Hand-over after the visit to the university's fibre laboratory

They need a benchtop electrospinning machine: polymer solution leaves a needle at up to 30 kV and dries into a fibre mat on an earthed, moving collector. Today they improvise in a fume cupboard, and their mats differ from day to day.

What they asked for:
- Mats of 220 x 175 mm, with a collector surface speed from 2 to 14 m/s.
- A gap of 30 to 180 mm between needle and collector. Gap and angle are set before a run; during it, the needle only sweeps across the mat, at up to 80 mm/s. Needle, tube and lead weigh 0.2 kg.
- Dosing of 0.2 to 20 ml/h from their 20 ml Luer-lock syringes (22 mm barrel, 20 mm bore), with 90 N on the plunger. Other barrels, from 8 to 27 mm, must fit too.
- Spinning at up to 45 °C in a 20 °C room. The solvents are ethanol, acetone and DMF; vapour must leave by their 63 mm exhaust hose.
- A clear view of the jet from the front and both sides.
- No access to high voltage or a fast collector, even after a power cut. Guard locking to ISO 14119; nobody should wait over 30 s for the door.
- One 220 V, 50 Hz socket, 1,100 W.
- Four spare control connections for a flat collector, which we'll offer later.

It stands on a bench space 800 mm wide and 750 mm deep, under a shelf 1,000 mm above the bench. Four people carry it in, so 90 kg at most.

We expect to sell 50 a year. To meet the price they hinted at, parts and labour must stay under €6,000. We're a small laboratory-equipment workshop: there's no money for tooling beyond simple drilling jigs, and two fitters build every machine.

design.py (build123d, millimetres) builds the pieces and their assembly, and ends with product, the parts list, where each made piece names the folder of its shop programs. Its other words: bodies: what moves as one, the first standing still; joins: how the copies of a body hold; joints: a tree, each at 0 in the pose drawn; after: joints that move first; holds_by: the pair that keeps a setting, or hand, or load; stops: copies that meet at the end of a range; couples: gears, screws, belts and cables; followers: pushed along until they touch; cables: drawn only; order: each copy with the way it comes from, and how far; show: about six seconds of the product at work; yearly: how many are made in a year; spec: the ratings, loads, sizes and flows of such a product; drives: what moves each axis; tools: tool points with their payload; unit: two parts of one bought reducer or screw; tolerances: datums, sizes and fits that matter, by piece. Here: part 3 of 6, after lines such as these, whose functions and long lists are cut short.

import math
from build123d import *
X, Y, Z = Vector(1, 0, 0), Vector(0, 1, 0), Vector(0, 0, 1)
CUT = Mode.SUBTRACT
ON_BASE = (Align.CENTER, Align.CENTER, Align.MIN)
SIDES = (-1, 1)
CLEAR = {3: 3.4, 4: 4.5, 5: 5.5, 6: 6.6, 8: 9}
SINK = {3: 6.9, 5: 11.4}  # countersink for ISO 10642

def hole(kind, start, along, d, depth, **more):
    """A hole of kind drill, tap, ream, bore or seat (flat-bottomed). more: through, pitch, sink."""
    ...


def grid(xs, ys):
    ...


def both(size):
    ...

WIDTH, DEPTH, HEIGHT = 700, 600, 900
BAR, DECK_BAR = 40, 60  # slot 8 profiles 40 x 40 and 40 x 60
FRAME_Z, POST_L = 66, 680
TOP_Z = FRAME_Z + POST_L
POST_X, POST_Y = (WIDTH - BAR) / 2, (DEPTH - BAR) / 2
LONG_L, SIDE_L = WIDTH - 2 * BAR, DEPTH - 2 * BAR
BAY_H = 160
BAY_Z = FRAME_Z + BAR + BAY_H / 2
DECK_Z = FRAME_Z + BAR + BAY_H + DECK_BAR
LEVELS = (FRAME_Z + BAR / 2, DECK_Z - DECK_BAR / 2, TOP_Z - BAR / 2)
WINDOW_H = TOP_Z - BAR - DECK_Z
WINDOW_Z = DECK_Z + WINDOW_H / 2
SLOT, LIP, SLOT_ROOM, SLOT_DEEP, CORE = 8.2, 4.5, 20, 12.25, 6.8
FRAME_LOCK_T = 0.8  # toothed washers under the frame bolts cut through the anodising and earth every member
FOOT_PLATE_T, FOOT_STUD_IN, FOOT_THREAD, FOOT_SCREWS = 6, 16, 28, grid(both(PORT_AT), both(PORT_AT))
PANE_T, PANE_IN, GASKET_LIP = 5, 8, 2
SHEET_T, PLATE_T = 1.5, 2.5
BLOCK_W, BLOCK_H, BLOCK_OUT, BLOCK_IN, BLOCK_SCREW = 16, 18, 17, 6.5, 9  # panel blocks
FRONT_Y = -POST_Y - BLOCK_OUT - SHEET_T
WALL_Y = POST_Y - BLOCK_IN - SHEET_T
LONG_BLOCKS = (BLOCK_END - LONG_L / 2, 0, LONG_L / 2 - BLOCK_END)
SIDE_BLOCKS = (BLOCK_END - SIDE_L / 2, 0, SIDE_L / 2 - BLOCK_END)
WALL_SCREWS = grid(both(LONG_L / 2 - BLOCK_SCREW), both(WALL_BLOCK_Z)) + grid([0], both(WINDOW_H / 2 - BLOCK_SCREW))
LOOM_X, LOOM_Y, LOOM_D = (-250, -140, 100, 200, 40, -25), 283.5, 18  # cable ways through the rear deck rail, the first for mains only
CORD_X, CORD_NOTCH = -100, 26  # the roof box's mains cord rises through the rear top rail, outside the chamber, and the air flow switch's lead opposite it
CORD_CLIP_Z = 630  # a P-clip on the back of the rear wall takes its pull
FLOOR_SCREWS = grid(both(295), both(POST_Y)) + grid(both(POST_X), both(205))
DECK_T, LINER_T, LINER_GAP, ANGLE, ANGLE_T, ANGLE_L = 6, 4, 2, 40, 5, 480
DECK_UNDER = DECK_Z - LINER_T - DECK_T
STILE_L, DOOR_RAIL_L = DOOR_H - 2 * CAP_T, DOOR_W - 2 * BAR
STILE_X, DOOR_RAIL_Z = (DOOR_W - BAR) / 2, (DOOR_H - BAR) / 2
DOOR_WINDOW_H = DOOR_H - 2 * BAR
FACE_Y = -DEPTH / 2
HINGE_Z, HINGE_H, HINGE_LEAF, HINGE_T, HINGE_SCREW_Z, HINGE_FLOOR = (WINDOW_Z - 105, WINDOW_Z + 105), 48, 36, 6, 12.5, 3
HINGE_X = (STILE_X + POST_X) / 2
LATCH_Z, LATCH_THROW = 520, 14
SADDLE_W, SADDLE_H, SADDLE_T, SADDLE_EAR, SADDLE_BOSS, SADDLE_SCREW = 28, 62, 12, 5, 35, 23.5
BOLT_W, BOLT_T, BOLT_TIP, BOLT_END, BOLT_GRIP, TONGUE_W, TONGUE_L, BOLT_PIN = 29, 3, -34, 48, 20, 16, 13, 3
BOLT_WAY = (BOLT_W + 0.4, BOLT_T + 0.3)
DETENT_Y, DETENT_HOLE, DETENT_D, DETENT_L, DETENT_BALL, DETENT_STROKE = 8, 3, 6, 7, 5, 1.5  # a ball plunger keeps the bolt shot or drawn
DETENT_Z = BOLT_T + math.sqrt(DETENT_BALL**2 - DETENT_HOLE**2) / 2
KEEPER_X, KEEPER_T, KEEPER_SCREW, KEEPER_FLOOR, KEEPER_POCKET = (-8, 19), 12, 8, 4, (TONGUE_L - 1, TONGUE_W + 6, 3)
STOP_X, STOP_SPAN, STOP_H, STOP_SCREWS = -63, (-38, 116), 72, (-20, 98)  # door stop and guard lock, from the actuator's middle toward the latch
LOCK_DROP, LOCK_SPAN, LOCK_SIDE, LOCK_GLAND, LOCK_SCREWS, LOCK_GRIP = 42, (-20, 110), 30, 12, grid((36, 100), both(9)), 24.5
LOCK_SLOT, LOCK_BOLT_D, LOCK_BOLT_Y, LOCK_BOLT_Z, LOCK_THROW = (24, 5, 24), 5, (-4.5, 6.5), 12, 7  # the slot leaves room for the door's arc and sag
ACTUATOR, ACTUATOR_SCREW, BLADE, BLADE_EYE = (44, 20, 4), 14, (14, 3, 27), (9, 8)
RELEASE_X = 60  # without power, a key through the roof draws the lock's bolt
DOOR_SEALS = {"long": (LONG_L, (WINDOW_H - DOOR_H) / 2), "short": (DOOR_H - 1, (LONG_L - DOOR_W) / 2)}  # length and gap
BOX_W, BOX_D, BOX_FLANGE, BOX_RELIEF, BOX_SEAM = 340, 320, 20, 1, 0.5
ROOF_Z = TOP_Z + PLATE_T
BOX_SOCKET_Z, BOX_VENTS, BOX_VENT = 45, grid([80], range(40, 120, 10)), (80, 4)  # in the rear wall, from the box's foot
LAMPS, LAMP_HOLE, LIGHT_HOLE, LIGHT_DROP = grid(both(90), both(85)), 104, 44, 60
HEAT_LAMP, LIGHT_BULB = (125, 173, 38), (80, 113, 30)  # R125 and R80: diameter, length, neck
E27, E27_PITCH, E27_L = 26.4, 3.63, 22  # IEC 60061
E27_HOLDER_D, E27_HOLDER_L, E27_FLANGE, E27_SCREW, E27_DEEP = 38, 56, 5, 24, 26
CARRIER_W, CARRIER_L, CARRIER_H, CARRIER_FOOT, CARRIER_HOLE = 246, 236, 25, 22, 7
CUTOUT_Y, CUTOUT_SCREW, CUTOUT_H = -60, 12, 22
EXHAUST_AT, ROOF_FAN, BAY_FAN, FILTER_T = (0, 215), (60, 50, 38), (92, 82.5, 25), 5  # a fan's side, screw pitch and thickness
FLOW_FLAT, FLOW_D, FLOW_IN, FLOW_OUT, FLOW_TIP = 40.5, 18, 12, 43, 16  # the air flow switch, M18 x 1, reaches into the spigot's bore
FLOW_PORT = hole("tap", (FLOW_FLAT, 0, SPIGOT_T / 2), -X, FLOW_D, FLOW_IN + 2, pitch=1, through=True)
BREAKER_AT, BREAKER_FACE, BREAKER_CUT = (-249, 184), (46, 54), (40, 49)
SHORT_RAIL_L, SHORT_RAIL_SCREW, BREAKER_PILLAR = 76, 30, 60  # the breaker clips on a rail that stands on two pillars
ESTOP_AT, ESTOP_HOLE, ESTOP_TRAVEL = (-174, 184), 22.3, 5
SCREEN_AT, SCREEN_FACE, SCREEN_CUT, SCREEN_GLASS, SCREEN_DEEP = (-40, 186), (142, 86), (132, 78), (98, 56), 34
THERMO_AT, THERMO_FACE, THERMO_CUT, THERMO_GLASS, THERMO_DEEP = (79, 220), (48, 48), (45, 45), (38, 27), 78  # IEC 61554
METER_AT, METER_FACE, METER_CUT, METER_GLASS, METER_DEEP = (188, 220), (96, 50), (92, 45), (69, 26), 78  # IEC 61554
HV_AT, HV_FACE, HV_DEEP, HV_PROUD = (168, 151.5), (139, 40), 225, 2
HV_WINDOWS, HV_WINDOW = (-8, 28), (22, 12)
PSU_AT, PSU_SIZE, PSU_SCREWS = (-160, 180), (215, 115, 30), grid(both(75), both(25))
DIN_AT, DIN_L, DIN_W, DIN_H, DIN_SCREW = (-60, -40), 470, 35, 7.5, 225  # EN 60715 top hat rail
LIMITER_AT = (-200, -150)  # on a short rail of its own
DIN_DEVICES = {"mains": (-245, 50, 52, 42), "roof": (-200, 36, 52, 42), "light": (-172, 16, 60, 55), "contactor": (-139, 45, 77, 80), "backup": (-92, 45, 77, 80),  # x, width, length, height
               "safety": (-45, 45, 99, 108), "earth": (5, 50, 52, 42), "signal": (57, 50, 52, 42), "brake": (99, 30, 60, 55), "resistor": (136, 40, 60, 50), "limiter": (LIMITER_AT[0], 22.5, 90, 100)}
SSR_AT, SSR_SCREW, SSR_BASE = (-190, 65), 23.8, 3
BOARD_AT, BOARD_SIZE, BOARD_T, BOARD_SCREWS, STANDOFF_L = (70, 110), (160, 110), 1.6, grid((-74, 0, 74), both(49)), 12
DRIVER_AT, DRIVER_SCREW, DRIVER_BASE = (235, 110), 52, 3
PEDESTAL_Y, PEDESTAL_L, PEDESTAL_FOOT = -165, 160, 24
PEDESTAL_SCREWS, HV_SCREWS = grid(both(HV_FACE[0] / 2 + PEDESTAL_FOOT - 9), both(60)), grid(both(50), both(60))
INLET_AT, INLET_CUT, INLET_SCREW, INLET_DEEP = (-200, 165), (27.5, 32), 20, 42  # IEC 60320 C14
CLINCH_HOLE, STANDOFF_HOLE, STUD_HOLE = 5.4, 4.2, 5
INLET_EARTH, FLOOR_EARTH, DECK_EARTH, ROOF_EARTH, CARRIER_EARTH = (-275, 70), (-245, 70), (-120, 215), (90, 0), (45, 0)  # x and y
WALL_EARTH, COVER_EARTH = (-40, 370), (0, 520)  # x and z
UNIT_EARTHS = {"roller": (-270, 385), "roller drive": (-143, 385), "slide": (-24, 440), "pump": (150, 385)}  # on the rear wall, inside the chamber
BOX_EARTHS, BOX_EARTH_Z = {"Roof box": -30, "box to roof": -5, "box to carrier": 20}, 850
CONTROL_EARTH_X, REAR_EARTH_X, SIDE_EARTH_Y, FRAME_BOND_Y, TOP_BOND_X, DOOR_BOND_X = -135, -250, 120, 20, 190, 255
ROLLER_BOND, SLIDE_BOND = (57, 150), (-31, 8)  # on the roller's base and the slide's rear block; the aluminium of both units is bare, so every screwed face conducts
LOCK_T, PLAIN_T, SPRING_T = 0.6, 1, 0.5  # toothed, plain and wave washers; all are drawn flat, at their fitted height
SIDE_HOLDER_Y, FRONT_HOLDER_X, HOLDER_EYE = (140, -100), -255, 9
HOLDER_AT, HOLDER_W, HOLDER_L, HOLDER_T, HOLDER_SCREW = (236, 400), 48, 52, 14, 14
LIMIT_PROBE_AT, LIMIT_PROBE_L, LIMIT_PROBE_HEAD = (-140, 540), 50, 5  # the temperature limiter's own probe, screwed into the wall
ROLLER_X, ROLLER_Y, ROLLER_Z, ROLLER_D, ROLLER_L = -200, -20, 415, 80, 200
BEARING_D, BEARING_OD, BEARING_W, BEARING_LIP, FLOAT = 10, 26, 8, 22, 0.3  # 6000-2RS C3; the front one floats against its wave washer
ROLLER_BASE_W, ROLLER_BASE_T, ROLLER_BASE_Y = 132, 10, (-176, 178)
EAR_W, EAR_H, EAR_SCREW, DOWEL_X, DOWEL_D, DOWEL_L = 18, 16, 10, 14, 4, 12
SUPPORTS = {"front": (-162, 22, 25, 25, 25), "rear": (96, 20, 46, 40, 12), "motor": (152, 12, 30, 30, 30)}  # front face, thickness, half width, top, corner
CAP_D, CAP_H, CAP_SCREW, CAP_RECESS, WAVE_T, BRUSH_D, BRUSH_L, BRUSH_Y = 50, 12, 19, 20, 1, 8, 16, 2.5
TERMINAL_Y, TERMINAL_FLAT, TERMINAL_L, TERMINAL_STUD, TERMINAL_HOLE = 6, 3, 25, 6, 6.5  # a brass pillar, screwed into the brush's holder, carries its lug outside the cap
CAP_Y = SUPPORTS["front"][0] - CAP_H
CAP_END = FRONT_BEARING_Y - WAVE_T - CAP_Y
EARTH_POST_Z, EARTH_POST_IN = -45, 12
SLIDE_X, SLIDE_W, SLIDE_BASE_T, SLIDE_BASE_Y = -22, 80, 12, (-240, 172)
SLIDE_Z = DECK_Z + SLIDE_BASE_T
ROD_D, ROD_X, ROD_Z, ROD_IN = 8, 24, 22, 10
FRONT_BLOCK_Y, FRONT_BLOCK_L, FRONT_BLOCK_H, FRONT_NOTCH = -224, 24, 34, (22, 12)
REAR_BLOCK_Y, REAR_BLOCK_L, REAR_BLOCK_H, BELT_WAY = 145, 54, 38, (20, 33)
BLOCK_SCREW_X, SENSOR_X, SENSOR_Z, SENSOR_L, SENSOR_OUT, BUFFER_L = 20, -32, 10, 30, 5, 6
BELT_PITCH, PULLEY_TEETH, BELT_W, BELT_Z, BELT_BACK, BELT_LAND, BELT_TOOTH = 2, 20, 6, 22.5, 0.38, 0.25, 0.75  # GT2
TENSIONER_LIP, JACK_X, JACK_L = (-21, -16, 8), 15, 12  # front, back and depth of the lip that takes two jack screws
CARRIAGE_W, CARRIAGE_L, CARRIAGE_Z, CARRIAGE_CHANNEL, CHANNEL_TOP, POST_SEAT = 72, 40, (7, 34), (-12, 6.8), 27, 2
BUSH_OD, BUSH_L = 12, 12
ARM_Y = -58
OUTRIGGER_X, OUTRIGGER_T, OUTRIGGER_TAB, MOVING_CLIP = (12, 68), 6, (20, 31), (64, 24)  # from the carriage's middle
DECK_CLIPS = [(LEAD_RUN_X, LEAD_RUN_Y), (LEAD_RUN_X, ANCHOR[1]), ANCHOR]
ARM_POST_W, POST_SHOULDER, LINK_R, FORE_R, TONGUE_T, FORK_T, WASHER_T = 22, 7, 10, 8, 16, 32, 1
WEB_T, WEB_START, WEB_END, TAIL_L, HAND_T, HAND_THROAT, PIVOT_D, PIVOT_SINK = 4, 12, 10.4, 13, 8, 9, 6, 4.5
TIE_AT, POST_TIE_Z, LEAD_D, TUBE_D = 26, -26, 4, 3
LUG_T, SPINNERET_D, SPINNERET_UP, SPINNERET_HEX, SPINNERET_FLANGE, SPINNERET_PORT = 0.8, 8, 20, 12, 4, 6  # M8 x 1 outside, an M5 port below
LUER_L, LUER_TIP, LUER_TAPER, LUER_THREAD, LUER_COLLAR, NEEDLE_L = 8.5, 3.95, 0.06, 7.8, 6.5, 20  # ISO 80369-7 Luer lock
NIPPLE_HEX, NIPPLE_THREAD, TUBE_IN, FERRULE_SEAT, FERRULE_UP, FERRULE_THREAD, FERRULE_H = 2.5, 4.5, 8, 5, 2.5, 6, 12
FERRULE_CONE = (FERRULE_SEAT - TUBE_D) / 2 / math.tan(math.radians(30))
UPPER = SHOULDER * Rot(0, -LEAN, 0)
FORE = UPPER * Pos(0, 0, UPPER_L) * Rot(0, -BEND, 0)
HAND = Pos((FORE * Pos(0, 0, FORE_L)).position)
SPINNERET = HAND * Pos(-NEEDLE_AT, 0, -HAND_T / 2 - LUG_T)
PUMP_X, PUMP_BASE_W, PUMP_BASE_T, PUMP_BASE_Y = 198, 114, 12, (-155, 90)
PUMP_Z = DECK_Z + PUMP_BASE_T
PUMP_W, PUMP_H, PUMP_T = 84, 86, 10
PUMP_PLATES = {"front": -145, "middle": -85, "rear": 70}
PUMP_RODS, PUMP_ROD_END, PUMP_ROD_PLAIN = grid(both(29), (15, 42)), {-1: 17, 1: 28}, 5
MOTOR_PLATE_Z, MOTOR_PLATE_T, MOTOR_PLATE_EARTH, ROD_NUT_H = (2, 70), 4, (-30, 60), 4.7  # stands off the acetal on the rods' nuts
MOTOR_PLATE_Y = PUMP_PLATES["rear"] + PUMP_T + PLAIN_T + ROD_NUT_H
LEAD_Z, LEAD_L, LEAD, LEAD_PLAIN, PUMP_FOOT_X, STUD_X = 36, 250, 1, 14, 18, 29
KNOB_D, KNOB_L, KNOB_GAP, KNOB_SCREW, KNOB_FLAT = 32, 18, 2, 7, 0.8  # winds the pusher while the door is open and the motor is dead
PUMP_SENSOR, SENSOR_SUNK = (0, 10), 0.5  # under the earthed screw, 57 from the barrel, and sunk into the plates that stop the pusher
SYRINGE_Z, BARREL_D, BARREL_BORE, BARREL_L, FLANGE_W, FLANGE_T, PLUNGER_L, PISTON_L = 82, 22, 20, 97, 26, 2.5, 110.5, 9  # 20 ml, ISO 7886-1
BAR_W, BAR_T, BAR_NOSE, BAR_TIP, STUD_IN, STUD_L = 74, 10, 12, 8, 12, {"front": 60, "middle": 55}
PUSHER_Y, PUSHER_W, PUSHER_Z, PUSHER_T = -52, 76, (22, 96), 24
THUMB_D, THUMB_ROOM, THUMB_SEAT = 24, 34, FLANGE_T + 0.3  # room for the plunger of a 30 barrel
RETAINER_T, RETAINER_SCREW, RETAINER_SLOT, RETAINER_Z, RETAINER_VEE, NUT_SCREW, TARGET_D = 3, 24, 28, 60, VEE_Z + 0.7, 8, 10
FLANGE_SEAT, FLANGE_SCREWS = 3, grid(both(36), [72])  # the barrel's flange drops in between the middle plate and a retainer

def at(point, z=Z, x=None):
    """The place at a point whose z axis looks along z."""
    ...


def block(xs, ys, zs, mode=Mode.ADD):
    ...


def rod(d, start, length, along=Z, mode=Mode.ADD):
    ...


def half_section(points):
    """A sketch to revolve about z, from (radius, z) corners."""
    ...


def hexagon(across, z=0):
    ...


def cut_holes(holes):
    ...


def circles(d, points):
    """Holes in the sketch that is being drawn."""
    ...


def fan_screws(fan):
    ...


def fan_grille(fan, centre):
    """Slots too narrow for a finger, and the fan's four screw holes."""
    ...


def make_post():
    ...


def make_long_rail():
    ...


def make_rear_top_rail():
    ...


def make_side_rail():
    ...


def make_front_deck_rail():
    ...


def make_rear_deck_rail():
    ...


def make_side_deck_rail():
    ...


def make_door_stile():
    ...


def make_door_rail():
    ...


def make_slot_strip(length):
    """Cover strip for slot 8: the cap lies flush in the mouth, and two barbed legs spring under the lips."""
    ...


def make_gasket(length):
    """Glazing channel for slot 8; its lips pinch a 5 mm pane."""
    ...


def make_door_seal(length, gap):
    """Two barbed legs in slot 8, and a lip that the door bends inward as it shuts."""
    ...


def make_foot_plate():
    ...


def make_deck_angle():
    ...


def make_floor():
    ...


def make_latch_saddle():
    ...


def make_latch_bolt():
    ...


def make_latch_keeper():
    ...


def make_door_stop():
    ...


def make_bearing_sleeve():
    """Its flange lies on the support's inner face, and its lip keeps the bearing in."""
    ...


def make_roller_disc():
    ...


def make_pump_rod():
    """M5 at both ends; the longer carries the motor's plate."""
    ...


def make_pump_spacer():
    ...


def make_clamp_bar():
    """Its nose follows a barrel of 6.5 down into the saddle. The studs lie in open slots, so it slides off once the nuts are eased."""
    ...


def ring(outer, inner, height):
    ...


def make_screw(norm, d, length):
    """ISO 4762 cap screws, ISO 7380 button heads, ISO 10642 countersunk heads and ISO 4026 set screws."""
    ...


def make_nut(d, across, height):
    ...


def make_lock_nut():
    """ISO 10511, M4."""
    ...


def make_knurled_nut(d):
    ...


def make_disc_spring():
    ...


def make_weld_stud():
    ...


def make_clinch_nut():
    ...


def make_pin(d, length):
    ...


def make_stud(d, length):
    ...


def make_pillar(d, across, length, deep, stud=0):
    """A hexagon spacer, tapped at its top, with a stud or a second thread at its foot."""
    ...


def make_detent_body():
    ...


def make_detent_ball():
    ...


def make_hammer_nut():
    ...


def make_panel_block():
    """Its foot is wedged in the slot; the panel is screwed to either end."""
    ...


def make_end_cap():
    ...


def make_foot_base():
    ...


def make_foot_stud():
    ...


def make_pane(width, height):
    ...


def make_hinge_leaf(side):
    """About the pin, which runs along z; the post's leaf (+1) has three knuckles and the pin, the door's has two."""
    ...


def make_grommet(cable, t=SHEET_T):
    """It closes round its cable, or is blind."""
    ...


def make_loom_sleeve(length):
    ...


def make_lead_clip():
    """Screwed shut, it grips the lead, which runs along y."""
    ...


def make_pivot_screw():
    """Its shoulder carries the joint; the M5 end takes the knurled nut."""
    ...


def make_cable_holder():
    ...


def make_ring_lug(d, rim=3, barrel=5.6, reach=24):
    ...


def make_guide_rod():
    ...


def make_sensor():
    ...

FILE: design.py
def make_earth_brush():
    with BuildPart() as brush:
        rod(BRUSH_D - 0.1, (0, 0, 0), BRUSH_L)
        rod(5, (0, 0, BRUSH_L), CAP_END - BRUSH_Y - BRUSH_L)
        block(both(BRUSH_D), (TERMINAL_FLAT, BRUSH_D), (0, 2 * (TERMINAL_Y - BRUSH_Y)), CUT)
        rod(3, (0, TERMINAL_FLAT, TERMINAL_Y - BRUSH_Y), BRUSH_D, -Y, CUT)
    return brush.part


def make_earth_post():
    with BuildPart() as post:
        revolve(half_section([(0, -EARTH_POST_IN), (3, -EARTH_POST_IN), (3, 0), (6, 0), (6, 3), (3, 3), (3, 5), (7, 5), (10, 8), (10, 15), (8.5, 17), (2, 17), (2, 9), (0, 9)]), Axis.Z)
    return post.part


def make_lead_nut():
    """The flange's seat lies on z = 0."""
    with BuildPart() as nut:
        revolve(half_section([(4, -10), (5.1, -10), (5.1, 0), (11, 0), (11, 3.5), (5.1, 3.5), (5.1, 5), (4, 5)]), Axis.Z)
        for x in both(NUT_SCREW):
            rod(3.5, (x, 0, 0), 3.5, mode=CUT)
    return nut.part


def make_syringe_barrel():
    """From the flange's seat toward the tip."""
    r, bore, tip = BARREL_D / 2, BARREL_BORE / 2, BARREL_L + 3
    with BuildPart() as barrel:
        with BuildSketch():
            SlotOverall(40, FLANGE_W, rotation=90)
            Circle(bore, mode=CUT)
        extrude(amount=-FLANGE_T)
        revolve(half_section([(bore, 0), (r, 0), (r, BARREL_L), (2.25, tip), (2, tip + LUER_L), (1, tip + LUER_L), (1, tip - 1), (bore, BARREL_L - 1)]), Axis.Z)
        revolve(half_section([(LUER_THREAD / 2, tip - 1.5), (5.2, tip - 1.5), (5.2, tip + LUER_COLLAR), (LUER_THREAD / 2, tip + LUER_COLLAR)]), Axis.Z)
    return barrel.part


def make_plunger():
    with BuildPart() as plunger:
        rod(THUMB_D, (0, 0, 0), FLANGE_T)
        block(both(7), both(0.8), (0, PLUNGER_L - PISTON_L))
        block(both(0.8), both(7), (0, PLUNGER_L - PISTON_L))
    return plunger.part


def make_piston():
    with BuildPart() as piston:
        r = BARREL_BORE / 2
        revolve(half_section([(0, 0), (r, 0), (r, 2), (r - 0.8, 3), (r - 0.8, PISTON_L - 3), (r, PISTON_L - 2), (r, PISTON_L), (0, PISTON_L)]), Axis.Z)
    return piston.part


def make_luer_adapter():
    with BuildPart() as adapter:
        revolve(half_section([(2.22, 1), (LUER_THREAD / 2, 1), (LUER_THREAD / 2, LUER_COLLAR + 1), (5.5, LUER_COLLAR + 1), (5.5, 14), (4, 16), (4, 23), (TUBE_D / 2, 23), (TUBE_D / 2, LUER_L + 1), (1.97, LUER_L + 1)]), Axis.Z)
    return adapter.part


def make_ferrule():
    """From the end of the body in whose cone it sits."""
    with BuildPart() as ferrule:
        revolve(half_section([(TUBE_D / 2, -FERRULE_CONE), (FERRULE_SEAT / 2, 0), (FERRULE_SEAT / 2, FERRULE_UP), (TUBE_D / 2, FERRULE_UP)]), Axis.Z)
    return ferrule.part


def make_ferrule_nut():
    with BuildPart() as nut:
        extrude(hexagon(11), FERRULE_H)
        rod(SPINNERET_D, (0, 0, 0), FERRULE_THREAD + FERRULE_UP, mode=CUT)
        rod(TUBE_D + 0.2, (0, 0, 0), FERRULE_H, mode=CUT)
    return nut.part


def make_luer_nipple():
    """Its sealing face is z = 0."""
    root = -NIPPLE_HEX
    with BuildPart() as nipple:
        extrude(hexagon(10), root)
        rod(5, (0, 0, 0), NIPPLE_THREAD)
        revolve(half_section([(0, root), (0, root - LUER_L), (LUER_TIP / 2, root - LUER_L), ((LUER_TIP + LUER_TAPER * LUER_L) / 2, root)]), Axis.Z)
        revolve(half_section([(LUER_THREAD / 2, root), (LUER_THREAD / 2, root - LUER_COLLAR), (4.9, root - LUER_COLLAR), (4.9, root)]), Axis.Z)
        rod(2, (0, 0, NIPPLE_THREAD), NIPPLE_THREAD + NIPPLE_HEX + LUER_L, -Z, CUT)
    return nipple.part


def make_needle():
    """From the tip of the cone that it sits on."""
    with BuildPart() as needle:
        r, mouth = LUER_TIP / 2, (LUER_TIP + LUER_TAPER * 7) / 2
        revolve(half_section([(mouth, 7), (LUER_THREAD / 2, 7), (LUER_THREAD / 2, 2), (3, 2), (2.8, -2), (1.4, -7), (0.55, -7), (0.55, -NEEDLE_L), (0.4, -NEEDLE_L), (0.4, -3), (r, -1), (r, 0)]), Axis.Z)
    return needle.part


# ================================================================ bought instruments; the panel's front is z = 0
def terminals(places, z, depth=2):
    for x, y in places:
        rod(5, (x, y, z), depth, -Z if depth > 0 else Z, CUT)


def instrument_case(face, rise, cut, deep, glass, glass_y):
    with BuildPart() as case:
        with BuildSketch():
            RectangleRounded(*face, 2.5)
        extrude(amount=rise)
        chamfer(case.edges().group_by(Axis.Z)[-1], 1.2)
        block(both(cut[0] / 2 - 0.2), both(cut[1] / 2 - 0.2), (-deep, 0))
        block(both(glass[0] / 2), (glass_y - glass[1] / 2, glass_y + glass[1] / 2), (rise - 2, rise), CUT)
        terminals(grid((-14, -7, 0, 7, 14), both(14)), 2 - deep)
    return case.part


def make_screen_case():
    with BuildPart() as case:
        add(instrument_case(SCREEN_FACE, 5, SCREEN_CUT, SCREEN_DEEP, SCREEN_GLASS, 0))
        for y in (-9, -1, 7):
            rod(3, (60, y, 4), 1, mode=CUT)
    return case.part


def make_thermo_case():
    with BuildPart() as case:
        add(instrument_case(THERMO_FACE, 7, THERMO_CUT, THERMO_DEEP, THERMO_GLASS, 6))
        for x in (-15, -5, 5, 15):
            rod(7, (x, -15, 7), 1)
    return case.part


def make_meter_case():
    return instrument_case(METER_FACE, 9, METER_CUT, METER_DEEP, METER_GLASS, 5)


def make_meter_key():
    with BuildPart() as key:
        with BuildSketch():
            SlotOverall(13, 5)
        extrude(amount=1.2)
    return key.part


def make_glass(size):
    with BuildPart() as glass:
        Box(*size, 1.5, align=ON_BASE)
    return glass.part


def make_instrument_clip(cut):
    with BuildPart() as clip:
        with BuildSketch():
            Rectangle(cut[0] + 6, cut[1] + 6)
            Rectangle(cut[0] - 0.4, cut[1] - 0.4, mode=CUT)
        extrude(amount=-10)
    return clip.part


def make_breaker_bezel():
    with BuildPart() as bezel:
        with BuildSketch():
            RectangleRounded(*BREAKER_FACE, 1.5)
        extrude(amount=3)
        block(both(BREAKER_CUT[0] / 2), both(BREAKER_CUT[1] / 2), (-10, 0))
        block(both(18), both(22.5), (-10, 3), CUT)
        for s in SIDES:
            block(sorted((s * BREAKER_CUT[0] / 2, s * (BREAKER_CUT[0] / 2 + 0.4))), both(6), (-SHEET_T - 1.5, -SHEET_T))  # barbs
    return bezel.part


BREAKER_RAIL_Z = -SHEET_T - PLAIN_T - BREAKER_PILLAR - 1


def make_breaker():
    """Two modules of DIN 43880."""
    top = BREAKER_RAIL_Z + DIN_H
    with BuildPart() as breaker:
        block(both(18), both(40), (-60, -10))
        block(both(18), both(22.5), (-10, 4))
        block(both(0.3), both(22.5), (3.4, 4), CUT)
        block(both(18), both(DIN_W / 2), (top - 1, top), CUT)
        block(both(18), both(14.5), (-60, top), CUT)
        terminals(grid(both(9), both(32)), -58)
    return breaker.part


def make_breaker_toggle():
    with BuildPart() as toggle:
        for x in both(9):
            block((x - 6, x + 6), (-16, -2), (4, 9))
        block(both(16), (-7, -1), (8, 14))
    return toggle.part


def make_estop_body():
    with BuildPart() as body:
        revolve(half_section([(0, -13), (11, -13), (11, 1), (14.75, 1), (14.75, 11), (13.5, 12), (9.1, 12), (9.1, 4), (0, 4)]), Axis.Z)
    return body.part


def make_estop_head():
    with BuildPart() as head:
        rod(40, (0, 0, 20), 15)
        fillet(head.edges().group_by(Axis.Z)[-1], 7)
        rod(18, (0, 0, 4 + ESTOP_TRAVEL), 12)
    return head.part


def make_estop_contacts():
    with BuildPart() as contacts:
        block(both(15), both(19), (-47, -13))
        terminals(grid(both(6), both(13)), -45)
    return contacts.part


def make_pilot_lamp():
    with BuildPart() as lamp:
        rod(19, (0, 0, 0), 12)
        fillet(lamp.edges().group_by(Axis.Z)[-1], 4)
        rod(16, (0, 0, 0), 34, -Z)
    return lamp.part


HV_SCREW_Z = FRONT_Y - PEDESTAL_Y


def make_hv_supply():
    with BuildPart() as supply:
        block(both(HV_FACE[0] / 2), both(HV_FACE[1] / 2), (HV_PROUD - HV_DEEP, HV_PROUD))
        for x in HV_WINDOWS:
            block((x - HV_WINDOW[0] / 2, x + HV_WINDOW[0] / 2), (1, 1 + HV_WINDOW[1]), (HV_PROUD - 1.5, HV_PROUD), CUT)
        rod(13, (55, -3, HV_PROUD), 12)  # voltage knob
        rod(16, (45, 0, HV_PROUD - HV_DEEP), 14, -Z)  # high-voltage outlet
        for x, y in HV_SCREWS:
            rod(4, (x, -HV_FACE[1] / 2, HV_SCREW_Z - y), 8, Y, CUT)
    return supply.part


def make_hv_rocker():
    with BuildPart() as rocker:
        block(both(7.5), both(10.5), (0, 2))
        with BuildSketch(Plane.YZ):
            Polygon((-7.5, 2), (7.5, 2), (7.5, 3), (0, 3.5), (-7.5, 6), align=None)
        extrude(amount=5, both=True)
    return rocker.part


# ================================================================ bought electrics
def make_power_supply():
    length, width, height = PSU_SIZE
    with BuildPart() as supply:
        Box(length, width, height, align=ON_BASE)
        block((length / 2 - 17, length / 2), both(width / 2), (18, height), CUT)
        terminals([(length / 2 - 8, 9.5 * k) for k in range(-4, 5)], 18)
        with Locations((-8, 0, height)), GridLocations(12, 0, 14, 1):
            Box(4, width - 30, 2, mode=CUT)
        for x, y in PSU_SCREWS:
            rod(4, (x, y, 0), 5, mode=CUT)
    return supply.part


def make_din_rail(length, screw):
    with BuildPart() as rail:
        block(both(length / 2), both(13.5), (0, DIN_H))
        block(both(length / 2), both(DIN_W / 2), (DIN_H - 1, DIN_H))
        block(both(length / 2), both(12.5), (1, DIN_H), CUT)
        for x in both(screw):
            rod(CLEAR[5], (x, 0, 0), 1, mode=CUT)
    return rail.part


def make_din_device(name):
    """Its sprung foot grips the rail, whose top is z = 0."""
    _, width, length, height = DIN_DEVICES[name]
    with BuildPart() as device:
        block(both(width / 2), both(length / 2), (-3, height))
        block(both(width), both(DIN_W / 2), (-1, 0), CUT)
        block(both(width), both(14.5), (-3, 0), CUT)
        for s in SIDES:
            block(both(width), sorted((s * (length / 2 - 14), s * length)), (height - 12, height), CUT)
        count = int(width / 7)
        terminals(grid([7 * (k - (count - 1) / 2) for k in range(count)], both(length / 2 - 7)), height - 12)
    return device.part


def make_solid_state_relay():
    with BuildPart() as relay:
        Box(60, 45, 23, align=ON_BASE)
        for s in SIDES:
            block(sorted((s * 18, s * 30)), both(6), (SSR_BASE, 23), CUT)
            rod(CLEAR[4], (s * SSR_SCREW, 0, 0), SSR_BASE, mode=CUT)
        terminals(grid(both(22), both(13)), 23)
    return relay.part


def make_roller_driver():
    with BuildPart() as driver:
        block(both(32), both(DRIVER_SCREW + 7), (0, DRIVER_BASE))
        block((-20, 32), both(DRIVER_SCREW - 8), (0, 32))
        block((-32, -20), both(DRIVER_SCREW - 8), (0, 16))
        terminals([(-26, 7 * k) for k in range(-5, 6)], 16)
        for y in both(DRIVER_SCREW):
            rod(CLEAR[4], (0, y, 0), DRIVER_BASE, mode=CUT)
    return driver.part


def make_mains_inlet():
    with BuildPart() as inlet:
        with BuildSketch():
            RectangleRounded(31, 36, 2)
            SlotOverall(2 * INLET_SCREW + 10, 12)
        extrude(amount=3)
        cut_holes([hole("drill", (x, 0, 3), -Z, CLEAR[3], 3, through=True, sink=SINK[3]) for x in both(INLET_SCREW)])
        block(both(INLET_CUT[0] / 2 - 0.5), both(INLET_CUT[1] / 2 - 0.5), (-INLET_DEEP, 0))
        block(both(12), (-4, 13), (-13, 3), CUT)
        for x, y in ((-7, 2), (0, 6), (7, 2)):
            block((x - 1, x + 1), (y - 2, y + 2), (-13, 0))
    return inlet.part


def make_fan(fan):
    side, _, thick = fan
    with BuildPart() as part:
        with BuildSketch():
            RectangleRounded(side, side, 5)
            Circle(side / 2 - 2, mode=CUT)
            circles(CLEAR[4], fan_screws(fan))
        extrude(amount=thick)
        rod(0.4 * side, (0, 0, 0), thick - 2)
        block(both(side / 2 - 1), both(2), (0, 3))
        block(both(2), both(side / 2 - 1), (0, 3))
        with PolarLocations(0.32 * side, 7), Locations((0, 0, thick / 2 + 1)):
            Box(0.26 * side, 0.22 * side, 1.2, rotation=(32, 0, 0))
    return part.part


def make_fan_filter():
    """A finger guard that holds a mat against stray fibres."""
    side = ROOF_FAN[0]
    with BuildPart() as guard:
        with BuildSketch():
            RectangleRounded(side, side, 5)
            fan_grille(ROOF_FAN, (0, 0))
        extrude(amount=FILTER_T)
    return guard.part


def make_reflector_lamp(d, length, neck):
    """From the tip of its E27 cap to its face."""
    r, throat, rim = d / 2, length - 0.95 * d, length - 0.3 * d
    with BuildPart() as lamp:
        with BuildSketch(Plane.XZ):
            with BuildLine():
                Polyline((0, length), (0, 0), (5, 0), (E27 / 2, 4), (E27 / 2, E27_L), (neck / 2, E27_DEEP + 5), (neck / 2, throat))
                RadiusArc((neck / 2, throat), (r, rim), -1.3 * d)
                RadiusArc((r, rim), (0.8 * r, length - 0.11 * d), -0.24 * d)
                RadiusArc((0.8 * r, length - 0.11 * d), (0, length), -0.8 * d)
            make_face()
        revolve(axis=Axis.Z)
    return lamp.part


def make_lamp_holder():
    with BuildPart() as holder:
        r, floor = E27_HOLDER_D / 2, E27_HOLDER_L - E27_DEEP
        flange, mouth = E27_SCREW + 5, E27_HOLDER_L - E27_DEEP + E27_L
        revolve(half_section([(0, 0), (flange, 0), (flange, E27_FLANGE), (r, E27_FLANGE), (r, E27_HOLDER_L), (r - 2, E27_HOLDER_L), (r - 2, mouth), (E27 / 2, mouth), (E27 / 2, floor), (0, floor)]), Axis.Z)
        for y in both(E27_SCREW):
            rod(CLEAR[4], (0, y, 0), E27_FLANGE, mode=CUT)
    return holder.part


def make_cutout():
    with BuildPart() as cutout:
        with BuildSketch():
            SlotOverall(2 * CUTOUT_SCREW + 8, 10)
            circles(CLEAR[3], grid(both(CUTOUT_SCREW), [0]))
        extrude(amount=1)
        rod(16, (0, 0, 0), 13)
        for y in both(5):
            block(both(3.15), (y - 0.4, y + 0.4), (13, CUTOUT_H))
    return cutout.part


def make_door_lock():
    """A spring shoots its bolt through the actuator's eye; its solenoid, or a key in the release on top, draws it."""
    half, (wide, high, deep) = LOCK_SIDE / 2, LOCK_SLOT
    with BuildPart() as lock:
        block(LOCK_SPAN, both(half), (0, LOCK_SIDE))
        chamfer(lock.edges().group_by(Axis.Z)[-1], 1)
        rod(14, (LOCK_SPAN[1], 0, half), LOCK_GLAND, X)
        block(both(wide / 2), both(high / 2), (0, deep), CUT)
        with BuildSketch(Plane.YZ):
            Polygon((-high / 2 - 2, 0), (high / 2 + 2, 0), (high / 2, 4), (-high / 2, 4), align=None)
        extrude(amount=wide / 2, both=True, mode=CUT)
        rod(LOCK_BOLT_D + 0.1, (0, LOCK_BOLT_Y[0], LOCK_BOLT_Z), LOCK_BOLT_Y[1] - LOCK_BOLT_Y[0] + LOCK_THROW, Y, CUT)
        with BuildSketch(Plane.XZ.offset(-half)):
            with Locations((RELEASE_X, half)):
                RegularPolygon(4, 3)
        extrude(amount=4, mode=CUT)
        for x, y in LOCK_SCREWS:
            rod(CLEAR[4], (x, y, 0), LOCK_GRIP, mode=CUT)
            rod(8, (x, y, LOCK_GRIP), LOCK_SIDE, mode=CUT)
    return lock.part


def make_lock_actuator():
    """Its blade sits in rubber, and finds the slot by itself."""
    width, height, thick = ACTUATOR
    with BuildPart() as actuator:
        with BuildSketch(Plane.XZ) as blade:
            Rectangle(BLADE[0], BLADE[2], align=(Align.CENTER, Align.MIN))
            chamfer(blade.vertices().group_by(Axis.Y)[-1], 2)
            with Locations((0, DECK_T + LOCK_BOLT_Z)):
                RectangleRounded(*BLADE_EYE, 1, mode=CUT)
        extrude(amount=BLADE[1] / 2, both=True)
        with BuildSketch():
            RectangleRounded(width, height, 2)
        extrude(amount=thick)
        cut_holes([hole("drill", (x, 0, thick), -Z, CLEAR[5], thick, through=True, sink=SINK[5]) for x in both(ACTUATOR_SCREW)])
    return actuator.part


def make_flow_switch():
    """The spigot's flat is z = 0."""
    with BuildPart() as switch:
        rod(FLOW_D, (0, 0, -FLOW_IN), FLOW_IN + FLOW_OUT)
        rod(10, (0, 0, -FLOW_IN), FLOW_TIP, -Z)
    return switch.part


def make_limit_probe():
    """From the sealing face of its head."""
    with BuildPart() as probe:
        extrude(hexagon(13), -LIMIT_PROBE_HEAD)
        rod(8, (0, 0, 0), 10)
        rod(4, (0, 0, 0), LIMIT_PROBE_L)
        fillet(probe.edges().group_by(Axis.Z)[-1], 1.5)
    return probe.part


def make_socket():
    with BuildPart() as socket:
        revolve(half_section([(0, -12), (5, -12), (5, -7.5), (8, -7.5), (8, -2.5), (9.5, -2.5), (9.5, 0), (8, 0), (8, 11.5), (6.6, 11.5), (6.6, 3), (0, 3)]), Axis.Z)
        with Locations((0, 0, 3)), PolarLocations(4.2, 8):
            Cylinder(0.5, 6, align=ON_BASE)
    return socket.part


PLUG_L = 40


def make_plug():
    with BuildPart() as plug:
        revolve(half_section([(0, 11.5), (8, 11.5), (8, 6), (9.3, 6), (9.3, 16), (7.5, 17), (7.5, 31), (5.5, 34), (5.5, PLUG_L), (0, PLUG_L)]), Axis.Z)
    return plug.part


def make_probe(d, below, above):
    with BuildPart() as probe:
        rod(d, (0, 0, -below), below + above)
        chamfer(probe.edges().filter_by(GeomType.CIRCLE), d / 7)
    return probe.part


# ================================================================ places
def in_slot(point, normal, along):
    """On a profile's face: y stands out of the slot, z runs along it."""
    return at(point, along, normal.cross(along))


def nut_in(point, normal, along):
    return at(Vector(point) - normal * LIP, normal, along)


def earth_at(point, out, lug):
    """The stud stands along out, and its lug points along lug."""
    return at(point, out, lug.cross(out))


def on_panel(place, rise=0, dx=0, dz=0):
    return at((place[0] + dx, FRONT_Y - rise, place[1] + dz), -Y)


def on_rail(name):
    return Pos(DIN_DEVICES[name][0], (LIMITER_AT if name == "limiter" else DIN_AT)[1], FRAME_Z + DIN_H)


def strip_between(x, low, high):
    return in_slot((x, FACE_Y, (low + high) / 2), -Y, Z)

# the cabinet's four faces: outward, along, distance of the profiles' middle, rail length, panel blocks
FACES = [(-Y, X, POST_Y, LONG_L, LONG_BLOCKS), (Y, X, POST_Y, LONG_L, LONG_BLOCKS), (-X, Y, POST_X, SIDE_L, SIDE_BLOCKS), (X, Y, POST_X, SIDE_L, SIDE_BLOCKS)]
POSTS = grid(both(POST_X), both(POST_Y))
RAILS = [[at(out * far + Z * z, along, Z.cross(along)) for out, along, far, _, _ in FACES] for z in LEVELS]
BAY_BLOCKS = [(out * far + along * u + Z * (BAY_Z - up * BAY_H / 2), out, Z * up) for up in (1, -1) for out, along, far, _, blocks in FACES for u in blocks]
WALL_BLOCKS = [(Vector(x, POST_Y, WINDOW_Z + z) - way * BLOCK_SCREW, Y, way) for x, z in WALL_SCREWS for way in [-X * math.copysign(1, x) if x else -Z * math.copysign(1, z)]]
RAIL_STRIPS = [[in_slot(out * (far + BAR / 2) + Z * z, out, along) for z in LEVELS] for out, along, far, _, _ in FACES]
STILE_ENDS = (WINDOW_Z - STILE_L / 2, WINDOW_Z + STILE_L / 2)
HINGE_EDGES = [z + s * HINGE_H / 2 for z in HINGE_Z for s in SIDES]
KEEPER_EDGES, SADDLE_EDGES = [LATCH_Z + s * (BOLT_W + 1) / 2 for s in SIDES], [LATCH_Z + s * SADDLE_H / 2 for s in SIDES]
STRIPS = {"post": POST_L, "long": LONG_L, "side": SIDE_L, "door": DOOR_RAIL_L, "under keeper": KEEPER_EDGES[0] - FRAME_Z, "over keeper": TOP_Z - KEEPER_EDGES[1],
          "under hinges": HINGE_EDGES[0] - FRAME_Z, "between hinges": HINGE_EDGES[2] - HINGE_EDGES[1], "over hinges": TOP_Z - HINGE_EDGES[3],
          "stile end": HINGE_EDGES[0] - STILE_ENDS[0], "under latch": SADDLE_EDGES[0] - STILE_ENDS[0], "over latch": STILE_ENDS[1] - SADDLE_EDGES[1]}
GASKETS = {"side long": SIDE_L, "side short": WINDOW_H - 2 * GASKET_LIP, "door long": DOOR_RAIL_L, "door short": DOOR_WINDOW_H - 2 * GASKET_LIP}
HINGE_SCREWS = [(x, z + dz) for x in (POST_X, STILE_X) for z in HINGE_Z for dz in both(HINGE_SCREW_Z)]
LATCH, KEEPER = at((-STILE_X, FACE_Y, LATCH_Z), -Y), at((-POST_X, FACE_Y, LATCH_Z), -Y)
STOP = at((STOP_X, FACE_Y + BAR, LEVELS[2]), Y, -X)
LOCK = STOP * Pos(0, -LOCK_DROP, DECK_T)
LOCK_BOLT = LOCK * at((0, LOCK_BOLT_Y[0], LOCK_BOLT_Z), Y)
SEAL_SLOTS = [in_slot(Vector(0, -POST_Y, WINDOW_Z) - way * far, way, Y.cross(way)) for way, far in ((Z, WINDOW_H / 2), (-Z, WINDOW_H / 2), (X, LONG_L / 2), (-X, LONG_L / 2))]
FLOOR_Z, REAR_Y = FRAME_Z - PLATE_T, POST_Y + BLOCK_OUT
CARRIER = at((0, 0, HEIGHT - SHEET_T), -Z)
LAMP_HOLDERS = [CARRIER * Pos(x, y, CARRIER_H) for x, y in LAMPS] + [CARRIER * Pos(0, 0, CARRIER_H + LIGHT_DROP)]
LAMP_SEAT = Pos(0, 0, E27_HOLDER_L - E27_DEEP)
BOX_SOCKET = at((CORD_X, BOX_D / 2 - SHEET_T, ROOF_Z + BOX_SOCKET_Z), Y)
CORD_CLIP = at((CORD_X, WALL_Y + SHEET_T, CORD_CLIP_Z), Y)
ROLLER_BASE, SLIDE, PUMP = Pos(ROLLER_X, 0, DECK_Z), Pos(SLIDE_X, 0, SLIDE_Z), Pos(PUMP_X, 0, PUMP_Z)
MOTOR_PLATE = PUMP * at((0, MOTOR_PLATE_Y, 0), Y, -X)
PRESSED_EARTHS = {"inlet": (earth_at((*INLET_EARTH, FRAME_Z), Z, Y), PLATE_T), "Floor": (earth_at((*FLOOR_EARTH, FRAME_Z), Z, -Y), PLATE_T), "Deck": (earth_at((*DECK_EARTH, DECK_UNDER), -Z, -Y), DECK_T),
                  "Rear wall": (earth_at((WALL_EARTH[0], WALL_Y + SHEET_T, WALL_EARTH[1]), Y, -X), SHEET_T),
                  **{name: (earth_at((x, WALL_Y, z), -Y, -Z), SHEET_T) for name, (x, z) in UNIT_EARTHS.items()},
                  "Roof": (earth_at((*ROOF_EARTH, ROOF_Z), Z, -X), PLATE_T), "Lamp carrier": (CARRIER * earth_at((*CARRIER_EARTH, CARRIER_H), Z, -Y), SHEET_T),
                  "Pump motor plate": (MOTOR_PLATE * earth_at((*MOTOR_PLATE_EARTH, MOTOR_PLATE_T), Z, -X), MOTOR_PLATE_T)}
WELDED_EARTHS = {"Control panel": earth_at((CONTROL_EARTH_X, FRONT_Y + SHEET_T, BAY_Z), Y, -Z), "Rear panel": earth_at((REAR_EARTH_X, REAR_Y, BAY_Z), -Y, -Z),
                 **{name: earth_at((s * (POST_X + BLOCK_OUT), SIDE_EARTH_Y, BAY_Z), -X * s, -Z) for name, s in zip(("Left panel", "Right panel"), SIDES)},
                 "Rear cover": earth_at((COVER_EARTH[0], REAR_Y, COVER_EARTH[1]), -Y, -Z), **{name: earth_at((x, BOX_D / 2 - SHEET_T, BOX_EARTH_Z), -Y, -Z) for name, x in BOX_EARTHS.items()}}
STUD_HOSTS = {"inlet": "Floor", **dict.fromkeys(UNIT_EARTHS, "Rear wall"), **dict.fromkeys(BOX_EARTHS, "Roof box")}
WALL_STUDS = ["Rear wall", *UNIT_EARTHS]
STUDS = {"Earth stud": [name for name in PRESSED_EARTHS if name not in WALL_STUDS], "Wall earth stud": WALL_STUDS, "Panel earth stud": list(WELDED_EARTHS)}
STUD_OF = {name: f"{stud}-{k}" for stud, names in STUDS.items() for k, name in enumerate(names, 1)}
SLOT_BONDS = {"frame": earth_at((-LONG_L / 2, FRAME_BOND_Y, LEVELS[0]), X, Y),
              **{name: earth_at((x, FACE_Y + BAR, z), Y, X) for name, x, z in (("top rail", TOP_BOND_X, LEVELS[2]), ("strap", DOOR_BOND_X, LEVELS[2]), ("door", DOOR_BOND_X, WINDOW_Z + DOOR_RAIL_Z))}}
BONDS = SLOT_BONDS | {"roller base": ROLLER_BASE * earth_at((*ROLLER_BOND, ROLLER_BASE_T), Z, Y), "rear block": SLIDE * Pos(0, REAR_BLOCK_Y, 0) * earth_at((*SLIDE_BOND, REAR_BLOCK_H), Z, Y)}
LUGS = {**{name: place for name, (place, _) in PRESSED_EARTHS.items()}, **{name: place * Pos(0, 0, PLAIN_T) for name, place in (WELDED_EARTHS | BONDS).items()}}
CABLE_HOLDERS = [in_slot((s * LONG_L / 2, y, LEVELS[2]), -X * s, Y) for s in SIDES for y in SIDE_HOLDER_Y] + [in_slot((FRONT_HOLDER_X, FACE_Y + BAR, LEVELS[2]), Y, X)]
EXHAUST = at((*EXHAUST_AT, TOP_Z), -Z)
FLOW_SWITCH = Pos(*EXHAUST_AT, ROOF_Z) * at(FLOW_PORT["at"], X)
LIMIT_PROBE = at((LIMIT_PROBE_AT[0], WALL_Y + SHEET_T, LIMIT_PROBE_AT[1]), -Y)
FRAME_BOLTS = [at(out * far + Z * z + along * s * (length / 2 + LIP), along * s) for z in LEVELS for out, along, far, length, _ in FACES for s in SIDES]
DOOR_BOLTS = [at((s * (DOOR_RAIL_L / 2 + LIP), -POST_Y, WINDOW_Z + z), X * s) for z in both(DOOR_RAIL_Z) for s in SIDES]
INLET = at((INLET_AT[0], REAR_Y + SHEET_T, INLET_AT[1]), Y, -X)
HOLDER = Pos(HOLDER_AT[0], WALL_Y, HOLDER_AT[1])
PROBE_REACH = {"humidity": (14, 50), "temperature": (12, 40)}  # below and above the holder's middle
CARRIAGE = SLIDE * Pos(0, ARM_Y, 0)
OUTRIGGER = CARRIAGE * Pos(0, 0, CARRIAGE_Z[1] - POST_SEAT)
LEAD_CLIPS = [Pos(x, y, DECK_Z) for x, y in DECK_CLIPS] + [OUTRIGGER * Pos(*MOVING_CLIP, OUTRIGGER_T) * Rot(0, 0, 180)]
BRUSH_LUG = earth_at((ROLLER_X, CAP_Y + TERMINAL_Y, ROLLER_Z - TERMINAL_FLAT - TERMINAL_L), -Z, -X)
BLDC = at((ROLLER_X, sum(SUPPORTS["motor"][:2]), ROLLER_Z), -Y, Z)
SWING_MOTOR = SLIDE * at((0, REAR_BLOCK_Y, REAR_BLOCK_H), -Z, -X)
IDLER = SLIDE * Pos(0, FRONT_BLOCK_Y, BELT_Z)
PULLEY_Z = REAR_BLOCK_H - BELT_Z - 11.5
PIVOTS = [place.position for place in (UPPER, FORE, HAND)]
LUG = SPINNERET * Rot(0, 0, -55)
PUMP_MOTOR = PUMP * at((0, MOTOR_PLATE_Y + MOTOR_PLATE_T, LEAD_Z), -Y)
KNOB = PUMP * at((0, PUMP_PLATES["front"] - KNOB_GAP, LEAD_Z), -Y)
BARREL = PUMP * at((0, PUMP_PLATES["middle"] + PUMP_T, SYRINGE_Z), -Y)
PLUNGER = PUMP * at((0, PUSHER_Y + FLANGE_T, SYRINGE_Z), -Y) * Rot(0, 0, 45)
PUMP_SENSOR_Y = (PUMP_PLATES["middle"] + PUMP_T - SENSOR_SUNK, PUMP_PLATES["rear"] + SENSOR_SUNK)
PUMP_STUDS = [(x, PUMP_PLATES[name] + PUMP_T / 2, STUD_L[name]) for name in STUD_L for x in both(STUD_X)]
PUMP_ROD_ENDS = [PUMP * at((x, y, z), way) for y, way in ((PUMP_PLATES["front"], -Y), (PUMP_PLATES["rear"] + PUMP_T, Y), (MOTOR_PLATE_Y + MOTOR_PLATE_T, Y)) for x, z in PUMP_RODS]
BAR_Z = SYRINGE_Z + BARREL_D / 2
FLANGE_RETAINER = PUMP * at((0, PUMP_PLATES["middle"] + PUMP_T + FLANGE_SEAT + RETAINER_T, 0), -Y)


def on_axis(y, way=Y, x=X):
    return at((ROLLER_X, y, ROLLER_Z), way, x)


if __name__ == "__main__":
    post, long_rail, side_rail, side_deck_rail = make_post(), make_long_rail(), make_side_rail(), make_side_deck_rail()
    strip = {name: make_slot_strip(length) for name, length in STRIPS.items()}
    gasket = {name: make_gasket(length) for name, length in GASKETS.items()}
    cap = {size: make_screw(4762, *size) for size in ((3, 8), (3, JACK_L), (3, 25), (3, 35), (4, 16), (4, 20), (4, 25), (4, 30), (4, 55), (5, 12), (5, 20), (5, 25))}
    button = {size: make_screw(7380, *size) for size in ((3, 6), (3, 10), (3, 12), (4, 6), (4, 8), (4, 10), (4, 12), (4, 20), (4, 35), (5, 8), (5, 12), (5, 16), (5, 25), (6, 20), (8, 20))}
    sunk = {size: make_screw(10642, *size) for size in ((3, 8), (5, 12), (5, 20))}
    nut = {d: make_nut(d, *size) for d, size in {3: (5.5, 2.4), 5: (8, ROD_NUT_H), 8: (13, 4), 12: (18, 10.8), 16: (19, 3), 18: (24, 4)}.items()}
    hammer, clinch, panel_block, set_screw, knurled = make_hammer_nut(), make_clinch_nut(), make_panel_block(), make_screw(4026, 4, 8), {d: make_knurled_nut(d) for d in (4, 5)}
    foot_plate, foot_stud, foot_base, end_cap, sleeve = make_foot_plate(), make_foot_stud(), make_foot_base(), make_end_cap(), make_loom_sleeve(DECK_BAR)
    stile, door_rail, angle, side_pane = make_door_stile(), make_door_rail(), make_deck_angle(), make_pane(SIDE_L, WINDOW_H)
    post_leaf, door_leaf, socket, plug, grommet = make_hinge_leaf(1), make_hinge_leaf(-1), make_socket(), make_plug(), {d: make_grommet(d) for d in (3, 4, 5)}
    disc, dowel, inner_ring, outer_ring = make_roller_disc(), make_pin(DOWEL_D, DOWEL_L), ring(15.1, BEARING_D, BEARING_W), ring(BEARING_OD, 15.7, BEARING_W)
    guide_rod, sensor, buffer, bush = make_guide_rod(), make_sensor(), ring(13, ROD_D - 0.2, BUFFER_L), ring(BUSH_OD + 0.03, ROD_D + 0.04, BUSH_L)
    pivot, friction, disc_spring = make_pivot_screw(), ring(2 * FORE_R, PIVOT_D + 0.3, WASHER_T), make_disc_spring()
    plain, large, spring_washer = ring(10, 5.3, PLAIN_T), ring(15, 5.3, PLAIN_T), ring(10, 5.3, SPRING_T)
    lock_nut, weld_stud, cable_holder = make_lock_nut(), make_weld_stud(), make_cable_holder()
    pump_rod, spacer, clamp_bar = make_pump_rod(), make_pump_spacer(), make_clamp_bar()
    liner_sleeve, earth_stud, earth_lug, lock_washer = ring(8, 5.3, LINER_T), make_pin(5, 16), make_ring_lug(5), ring(10, 5.3, LOCK_T)
    stud = {length: make_stud(4, length) for length in STUD_L.values()}
    standoff, meter_key, hv_window, hv_button = ring(STANDOFF_HOLE, 3, STANDOFF_L), make_meter_key(), make_glass(HV_WINDOW), make_pin(4, 3)
    flange_spacer, small_washer, bearing_sleeve, lead_clip = ring(6, 3.2, FLANGE_SEAT), ring(7, 3.2, SPRING_T), make_bearing_sleeve(), make_lead_clip()
    door_seal, cord_sleeve, short_rail = {name: make_door_seal(*size) for name, size in DOOR_SEALS.items()}, make_loom_sleeve(BAR), make_din_rail(SHORT_RAIL_L, SHORT_RAIL_SCREW)
    frame_lock, heat_lamp, lamp_holder, contactor = ring(15, 8.4, FRAME_LOCK_T), make_reflector_lamp(*HEAT_LAMP), make_lamp_holder(), make_din_device("contactor")
    light_pillar, breaker_pillar = make_pillar(4, 7, LIGHT_DROP, 8, 8), make_pillar(5, 8, BREAKER_PILLAR, 13)

    assembly = Compound(children=[
        *[Pos(x, y, FRAME_Z) * post for x, y in POSTS],  # Post
        *[place * long_rail for place in (*RAILS[0][:2], RAILS[2][0])],  # Long rail
        RAILS[2][1] * make_rear_top_rail(),  # Rear top rail-1
        *[place * side_rail for level in (0, 2) for place in RAILS[level][2:]],  # Side rail
        RAILS[1][0] * make_front_deck_rail(),  # Front deck rail-1
        RAILS[1][1] * make_rear_deck_rail(),  # Rear deck rail-1
        *[place * side_deck_rail for place in RAILS[1][2:]],  # Side deck rail
        *[place * frame_lock for place in FRAME_BOLTS],  # Frame lock washer
        *[place * Pos(0, 0, FRAME_LOCK_T) * button[8, 20] for place in FRAME_BOLTS],  # Frame bolt
        *[at(point, out.cross(up), out) * panel_block for point, out, up in BAY_BLOCKS + WALL_BLOCKS],  # Panel block
        *[Pos(x, LOOM_Y, DECK_Z - DECK_BAR) * sleeve for x in LOOM_X],  # Loom sleeve
        *[at((x, LOOM_Y, TOP_Z), -Z) * cord_sleeve for x in both(CORD_X)],  # Cord sleeve
        *[Pos(x, y, FRAME_Z - FOOT_PLATE_T) * foot_plate for x, y in POSTS],  # Foot plate
        *[at((x + dx, y + dy, FRAME_Z - FOOT_PLATE_T), -Z) * button[6, 20] for x, y in POSTS for dx, dy in FOOT_SCREWS],  # Foot plate screw
        *[Pos(x, y, 0) * foot_stud for x, y in POSTS],  # Foot stud
        *[Pos(x, y, 0) * foot_base for x, y in POSTS],  # Foot base
        *[at((x, y, FRAME_Z - FOOT_PLATE_T), -Z) * nut[12] for x, y in POSTS],  # Foot nut
        *[in_slot((x, 0, WINDOW_Z - up * WINDOW_H / 2), Z * up, Y) * gasket["side long"] for up in (1, -1) for x in both(POST_X)],  # Side gasket long
        *[in_slot((x, s * SIDE_L / 2, WINDOW_Z), -Y * s, Z) * gasket["side short"] for s in SIDES for x in both(POST_X)],  # Side gasket short
        *[at((x, 0, WINDOW_Z), X, Y) * side_pane for x in both(POST_X)],  # Side pane
        *[in_slot((x + s * BAR / 2, y, FRAME_Z + POST_L / 2), X * s, Z) * strip["post"] for s in SIDES for x, y in POSTS if x * s > 0],  # Post strip
        *[in_slot((x, DEPTH / 2, FRAME_Z + POST_L / 2), Y, Z) * strip["post"] for x in both(POST_X)],  # Post strip
        *[place * strip["long"] for face in RAIL_STRIPS[:2] for place in face],  # Long strip
        *[place * strip["side"] for face in RAIL_STRIPS[2:] for place in face],  # Side strip
        strip_between(-POST_X, FRAME_Z, KEEPER_EDGES[0]) * strip["under keeper"],  # Strip under keeper-1
        strip_between(-POST_X, KEEPER_EDGES[1], TOP_Z) * strip["over keeper"],  # Strip over keeper-1
        strip_between(POST_X, FRAME_Z, HINGE_EDGES[0]) * strip["under hinges"],  # Strip under hinges-1
        *[strip_between(x, *HINGE_EDGES[1:3]) * strip["between hinges"] for x in (POST_X, STILE_X)],  # Strip between hinges
        strip_between(POST_X, HINGE_EDGES[3], TOP_Z) * strip["over hinges"],  # Strip over hinges-1

        *[Pos(x, -POST_Y, WINDOW_Z) * stile for x in both(STILE_X)],  # Door stile
        *[at((0, -POST_Y, WINDOW_Z + z), X) * door_rail for z in both(DOOR_RAIL_Z)],  # Door rail
        *[place * frame_lock for place in DOOR_BOLTS],  # Door lock washer
        *[place * Pos(0, 0, FRAME_LOCK_T) * button[8, 20] for place in DOOR_BOLTS],  # Door bolt
        *[at((x, -POST_Y, WINDOW_Z + s * STILE_L / 2), Z * s) * end_cap for s in SIDES for x in both(STILE_X)],  # End cap
        *[in_slot((0, -POST_Y, WINDOW_Z + s * DOOR_WINDOW_H / 2), -Z * s, X) * gasket["door long"] for s in SIDES],  # Door gasket long
        *[in_slot((s * DOOR_RAIL_L / 2, -POST_Y, WINDOW_Z), -X * s, Z) * gasket["door short"] for s in SIDES],  # Door gasket short
        at((0, -POST_Y, WINDOW_Z), -Y) * make_pane(DOOR_RAIL_L, DOOR_WINDOW_H),  # Door pane-1
        *[in_slot((0, FACE_Y, WINDOW_Z + z), -Y, X) * strip["door"] for z in both(DOOR_RAIL_Z)],  # Door strip
        *[strip_between(STILE_X, *span) * strip["stile end"] for span in ((STILE_ENDS[0], HINGE_EDGES[0]), (HINGE_EDGES[3], STILE_ENDS[1]))],  # Stile end strip
        strip_between(-STILE_X, STILE_ENDS[0], SADDLE_EDGES[0]) * strip["under latch"],  # Strip under latch-1
        strip_between(-STILE_X, SADDLE_EDGES[1], STILE_ENDS[1]) * strip["over latch"],  # Strip over latch-1
        *[Pos(HINGE_X, FACE_Y - HINGE_T, z) * post_leaf for z in HINGE_Z],  # Hinge post leaf
        *[Pos(HINGE_X, FACE_Y - HINGE_T, z) * door_leaf for z in HINGE_Z],  # Hinge door leaf
        *[at((x, FACE_Y - HINGE_FLOOR, z), -Y) * button[5, 12] for x, z in HINGE_SCREWS],  # Hinge screw
        *[nut_in((x, FACE_Y, z), -Y, Z) * hammer for x, z in HINGE_SCREWS],  # Hinge nut
        LATCH * make_latch_saddle(),  # Latch saddle-1
        LATCH * make_latch_bolt(),  # Latch bolt-1
        LATCH * Pos(0, 0, 0.3) * make_pin(BOLT_PIN, 8),  # Latch pin-1
        LATCH * Pos(0, DETENT_Y, BOLT_WAY[1]) * make_detent_body(),  # Ball plunger body-1
        LATCH * Pos(0, DETENT_Y, DETENT_Z) * make_detent_ball(),  # Ball plunger ball-1
        *[LATCH * Pos(0, y, SADDLE_EAR) * button[5, 12] for y in both(SADDLE_SCREW)],  # Latch screw
        *[LATCH * nut_in((0, y, 0), Z, Y) * hammer for y in both(SADDLE_SCREW)],  # Latch nut
        KEEPER * make_latch_keeper(),  # Latch keeper-1
        *[KEEPER * Pos(0, y, KEEPER_FLOOR) * cap[5, 12] for y in both(KEEPER_SCREW)],  # Keeper screw
        *[KEEPER * nut_in((0, y, 0), Z, Y) * hammer for y in both(KEEPER_SCREW)],  # Keeper nut
        STOP * make_door_stop(),  # Door stop-1
        *[STOP * Pos(x, 0, DECK_T) * button[5, 16] for x in STOP_SCREWS],  # Door stop screw
        *[STOP * nut_in((x, 0, 0), Z, X) * hammer for x in STOP_SCREWS],  # Door stop nut
        LOCK * make_door_lock(),  # Guard lock-1
        LOCK_BOLT * make_pin(LOCK_BOLT_D, LOCK_BOLT_Y[1] - LOCK_BOLT_Y[0]),  # Guard lock bolt-1
        *[LOCK * Pos(x, y, LOCK_GRIP) * cap[4, 30] for x, y in LOCK_SCREWS],  # Guard lock screw
        STOP * Pos(0, -LOCK_DROP, 0) * make_lock_actuator(),  # Lock actuator-1
        *[STOP * Pos(x, -LOCK_DROP, ACTUATOR[2] - 0.1) * sunk[5, 12] for x in both(ACTUATOR_SCREW)],  # Actuator screw
        *[STOP * nut_in((x, -LOCK_DROP, 0), Z, X) * hammer for x in both(ACTUATOR_SCREW)],  # Actuator nut
        *[place * door_seal["long"] for place in SEAL_SLOTS[:2]],  # Door lip seal long
        *[place * door_seal["short"] for place in SEAL_SLOTS[2:]],  # Door lip seal short
        *[place * cable_holder for place in CABLE_HOLDERS],  # Cable holder

        Pos(0, 0, FLOOR_Z) * make_floor(),  # Floor-1
        *[at((x, y, FLOOR_Z), -Z) * button[5, 12] for x, y in FLOOR_SCREWS],  # Floor screw
        *[nut_in((x, y, FRAME_Z), -Z, X if abs(y) == POST_Y else Y) * hammer for x, y in FLOOR_SCREWS],  # Floor nut
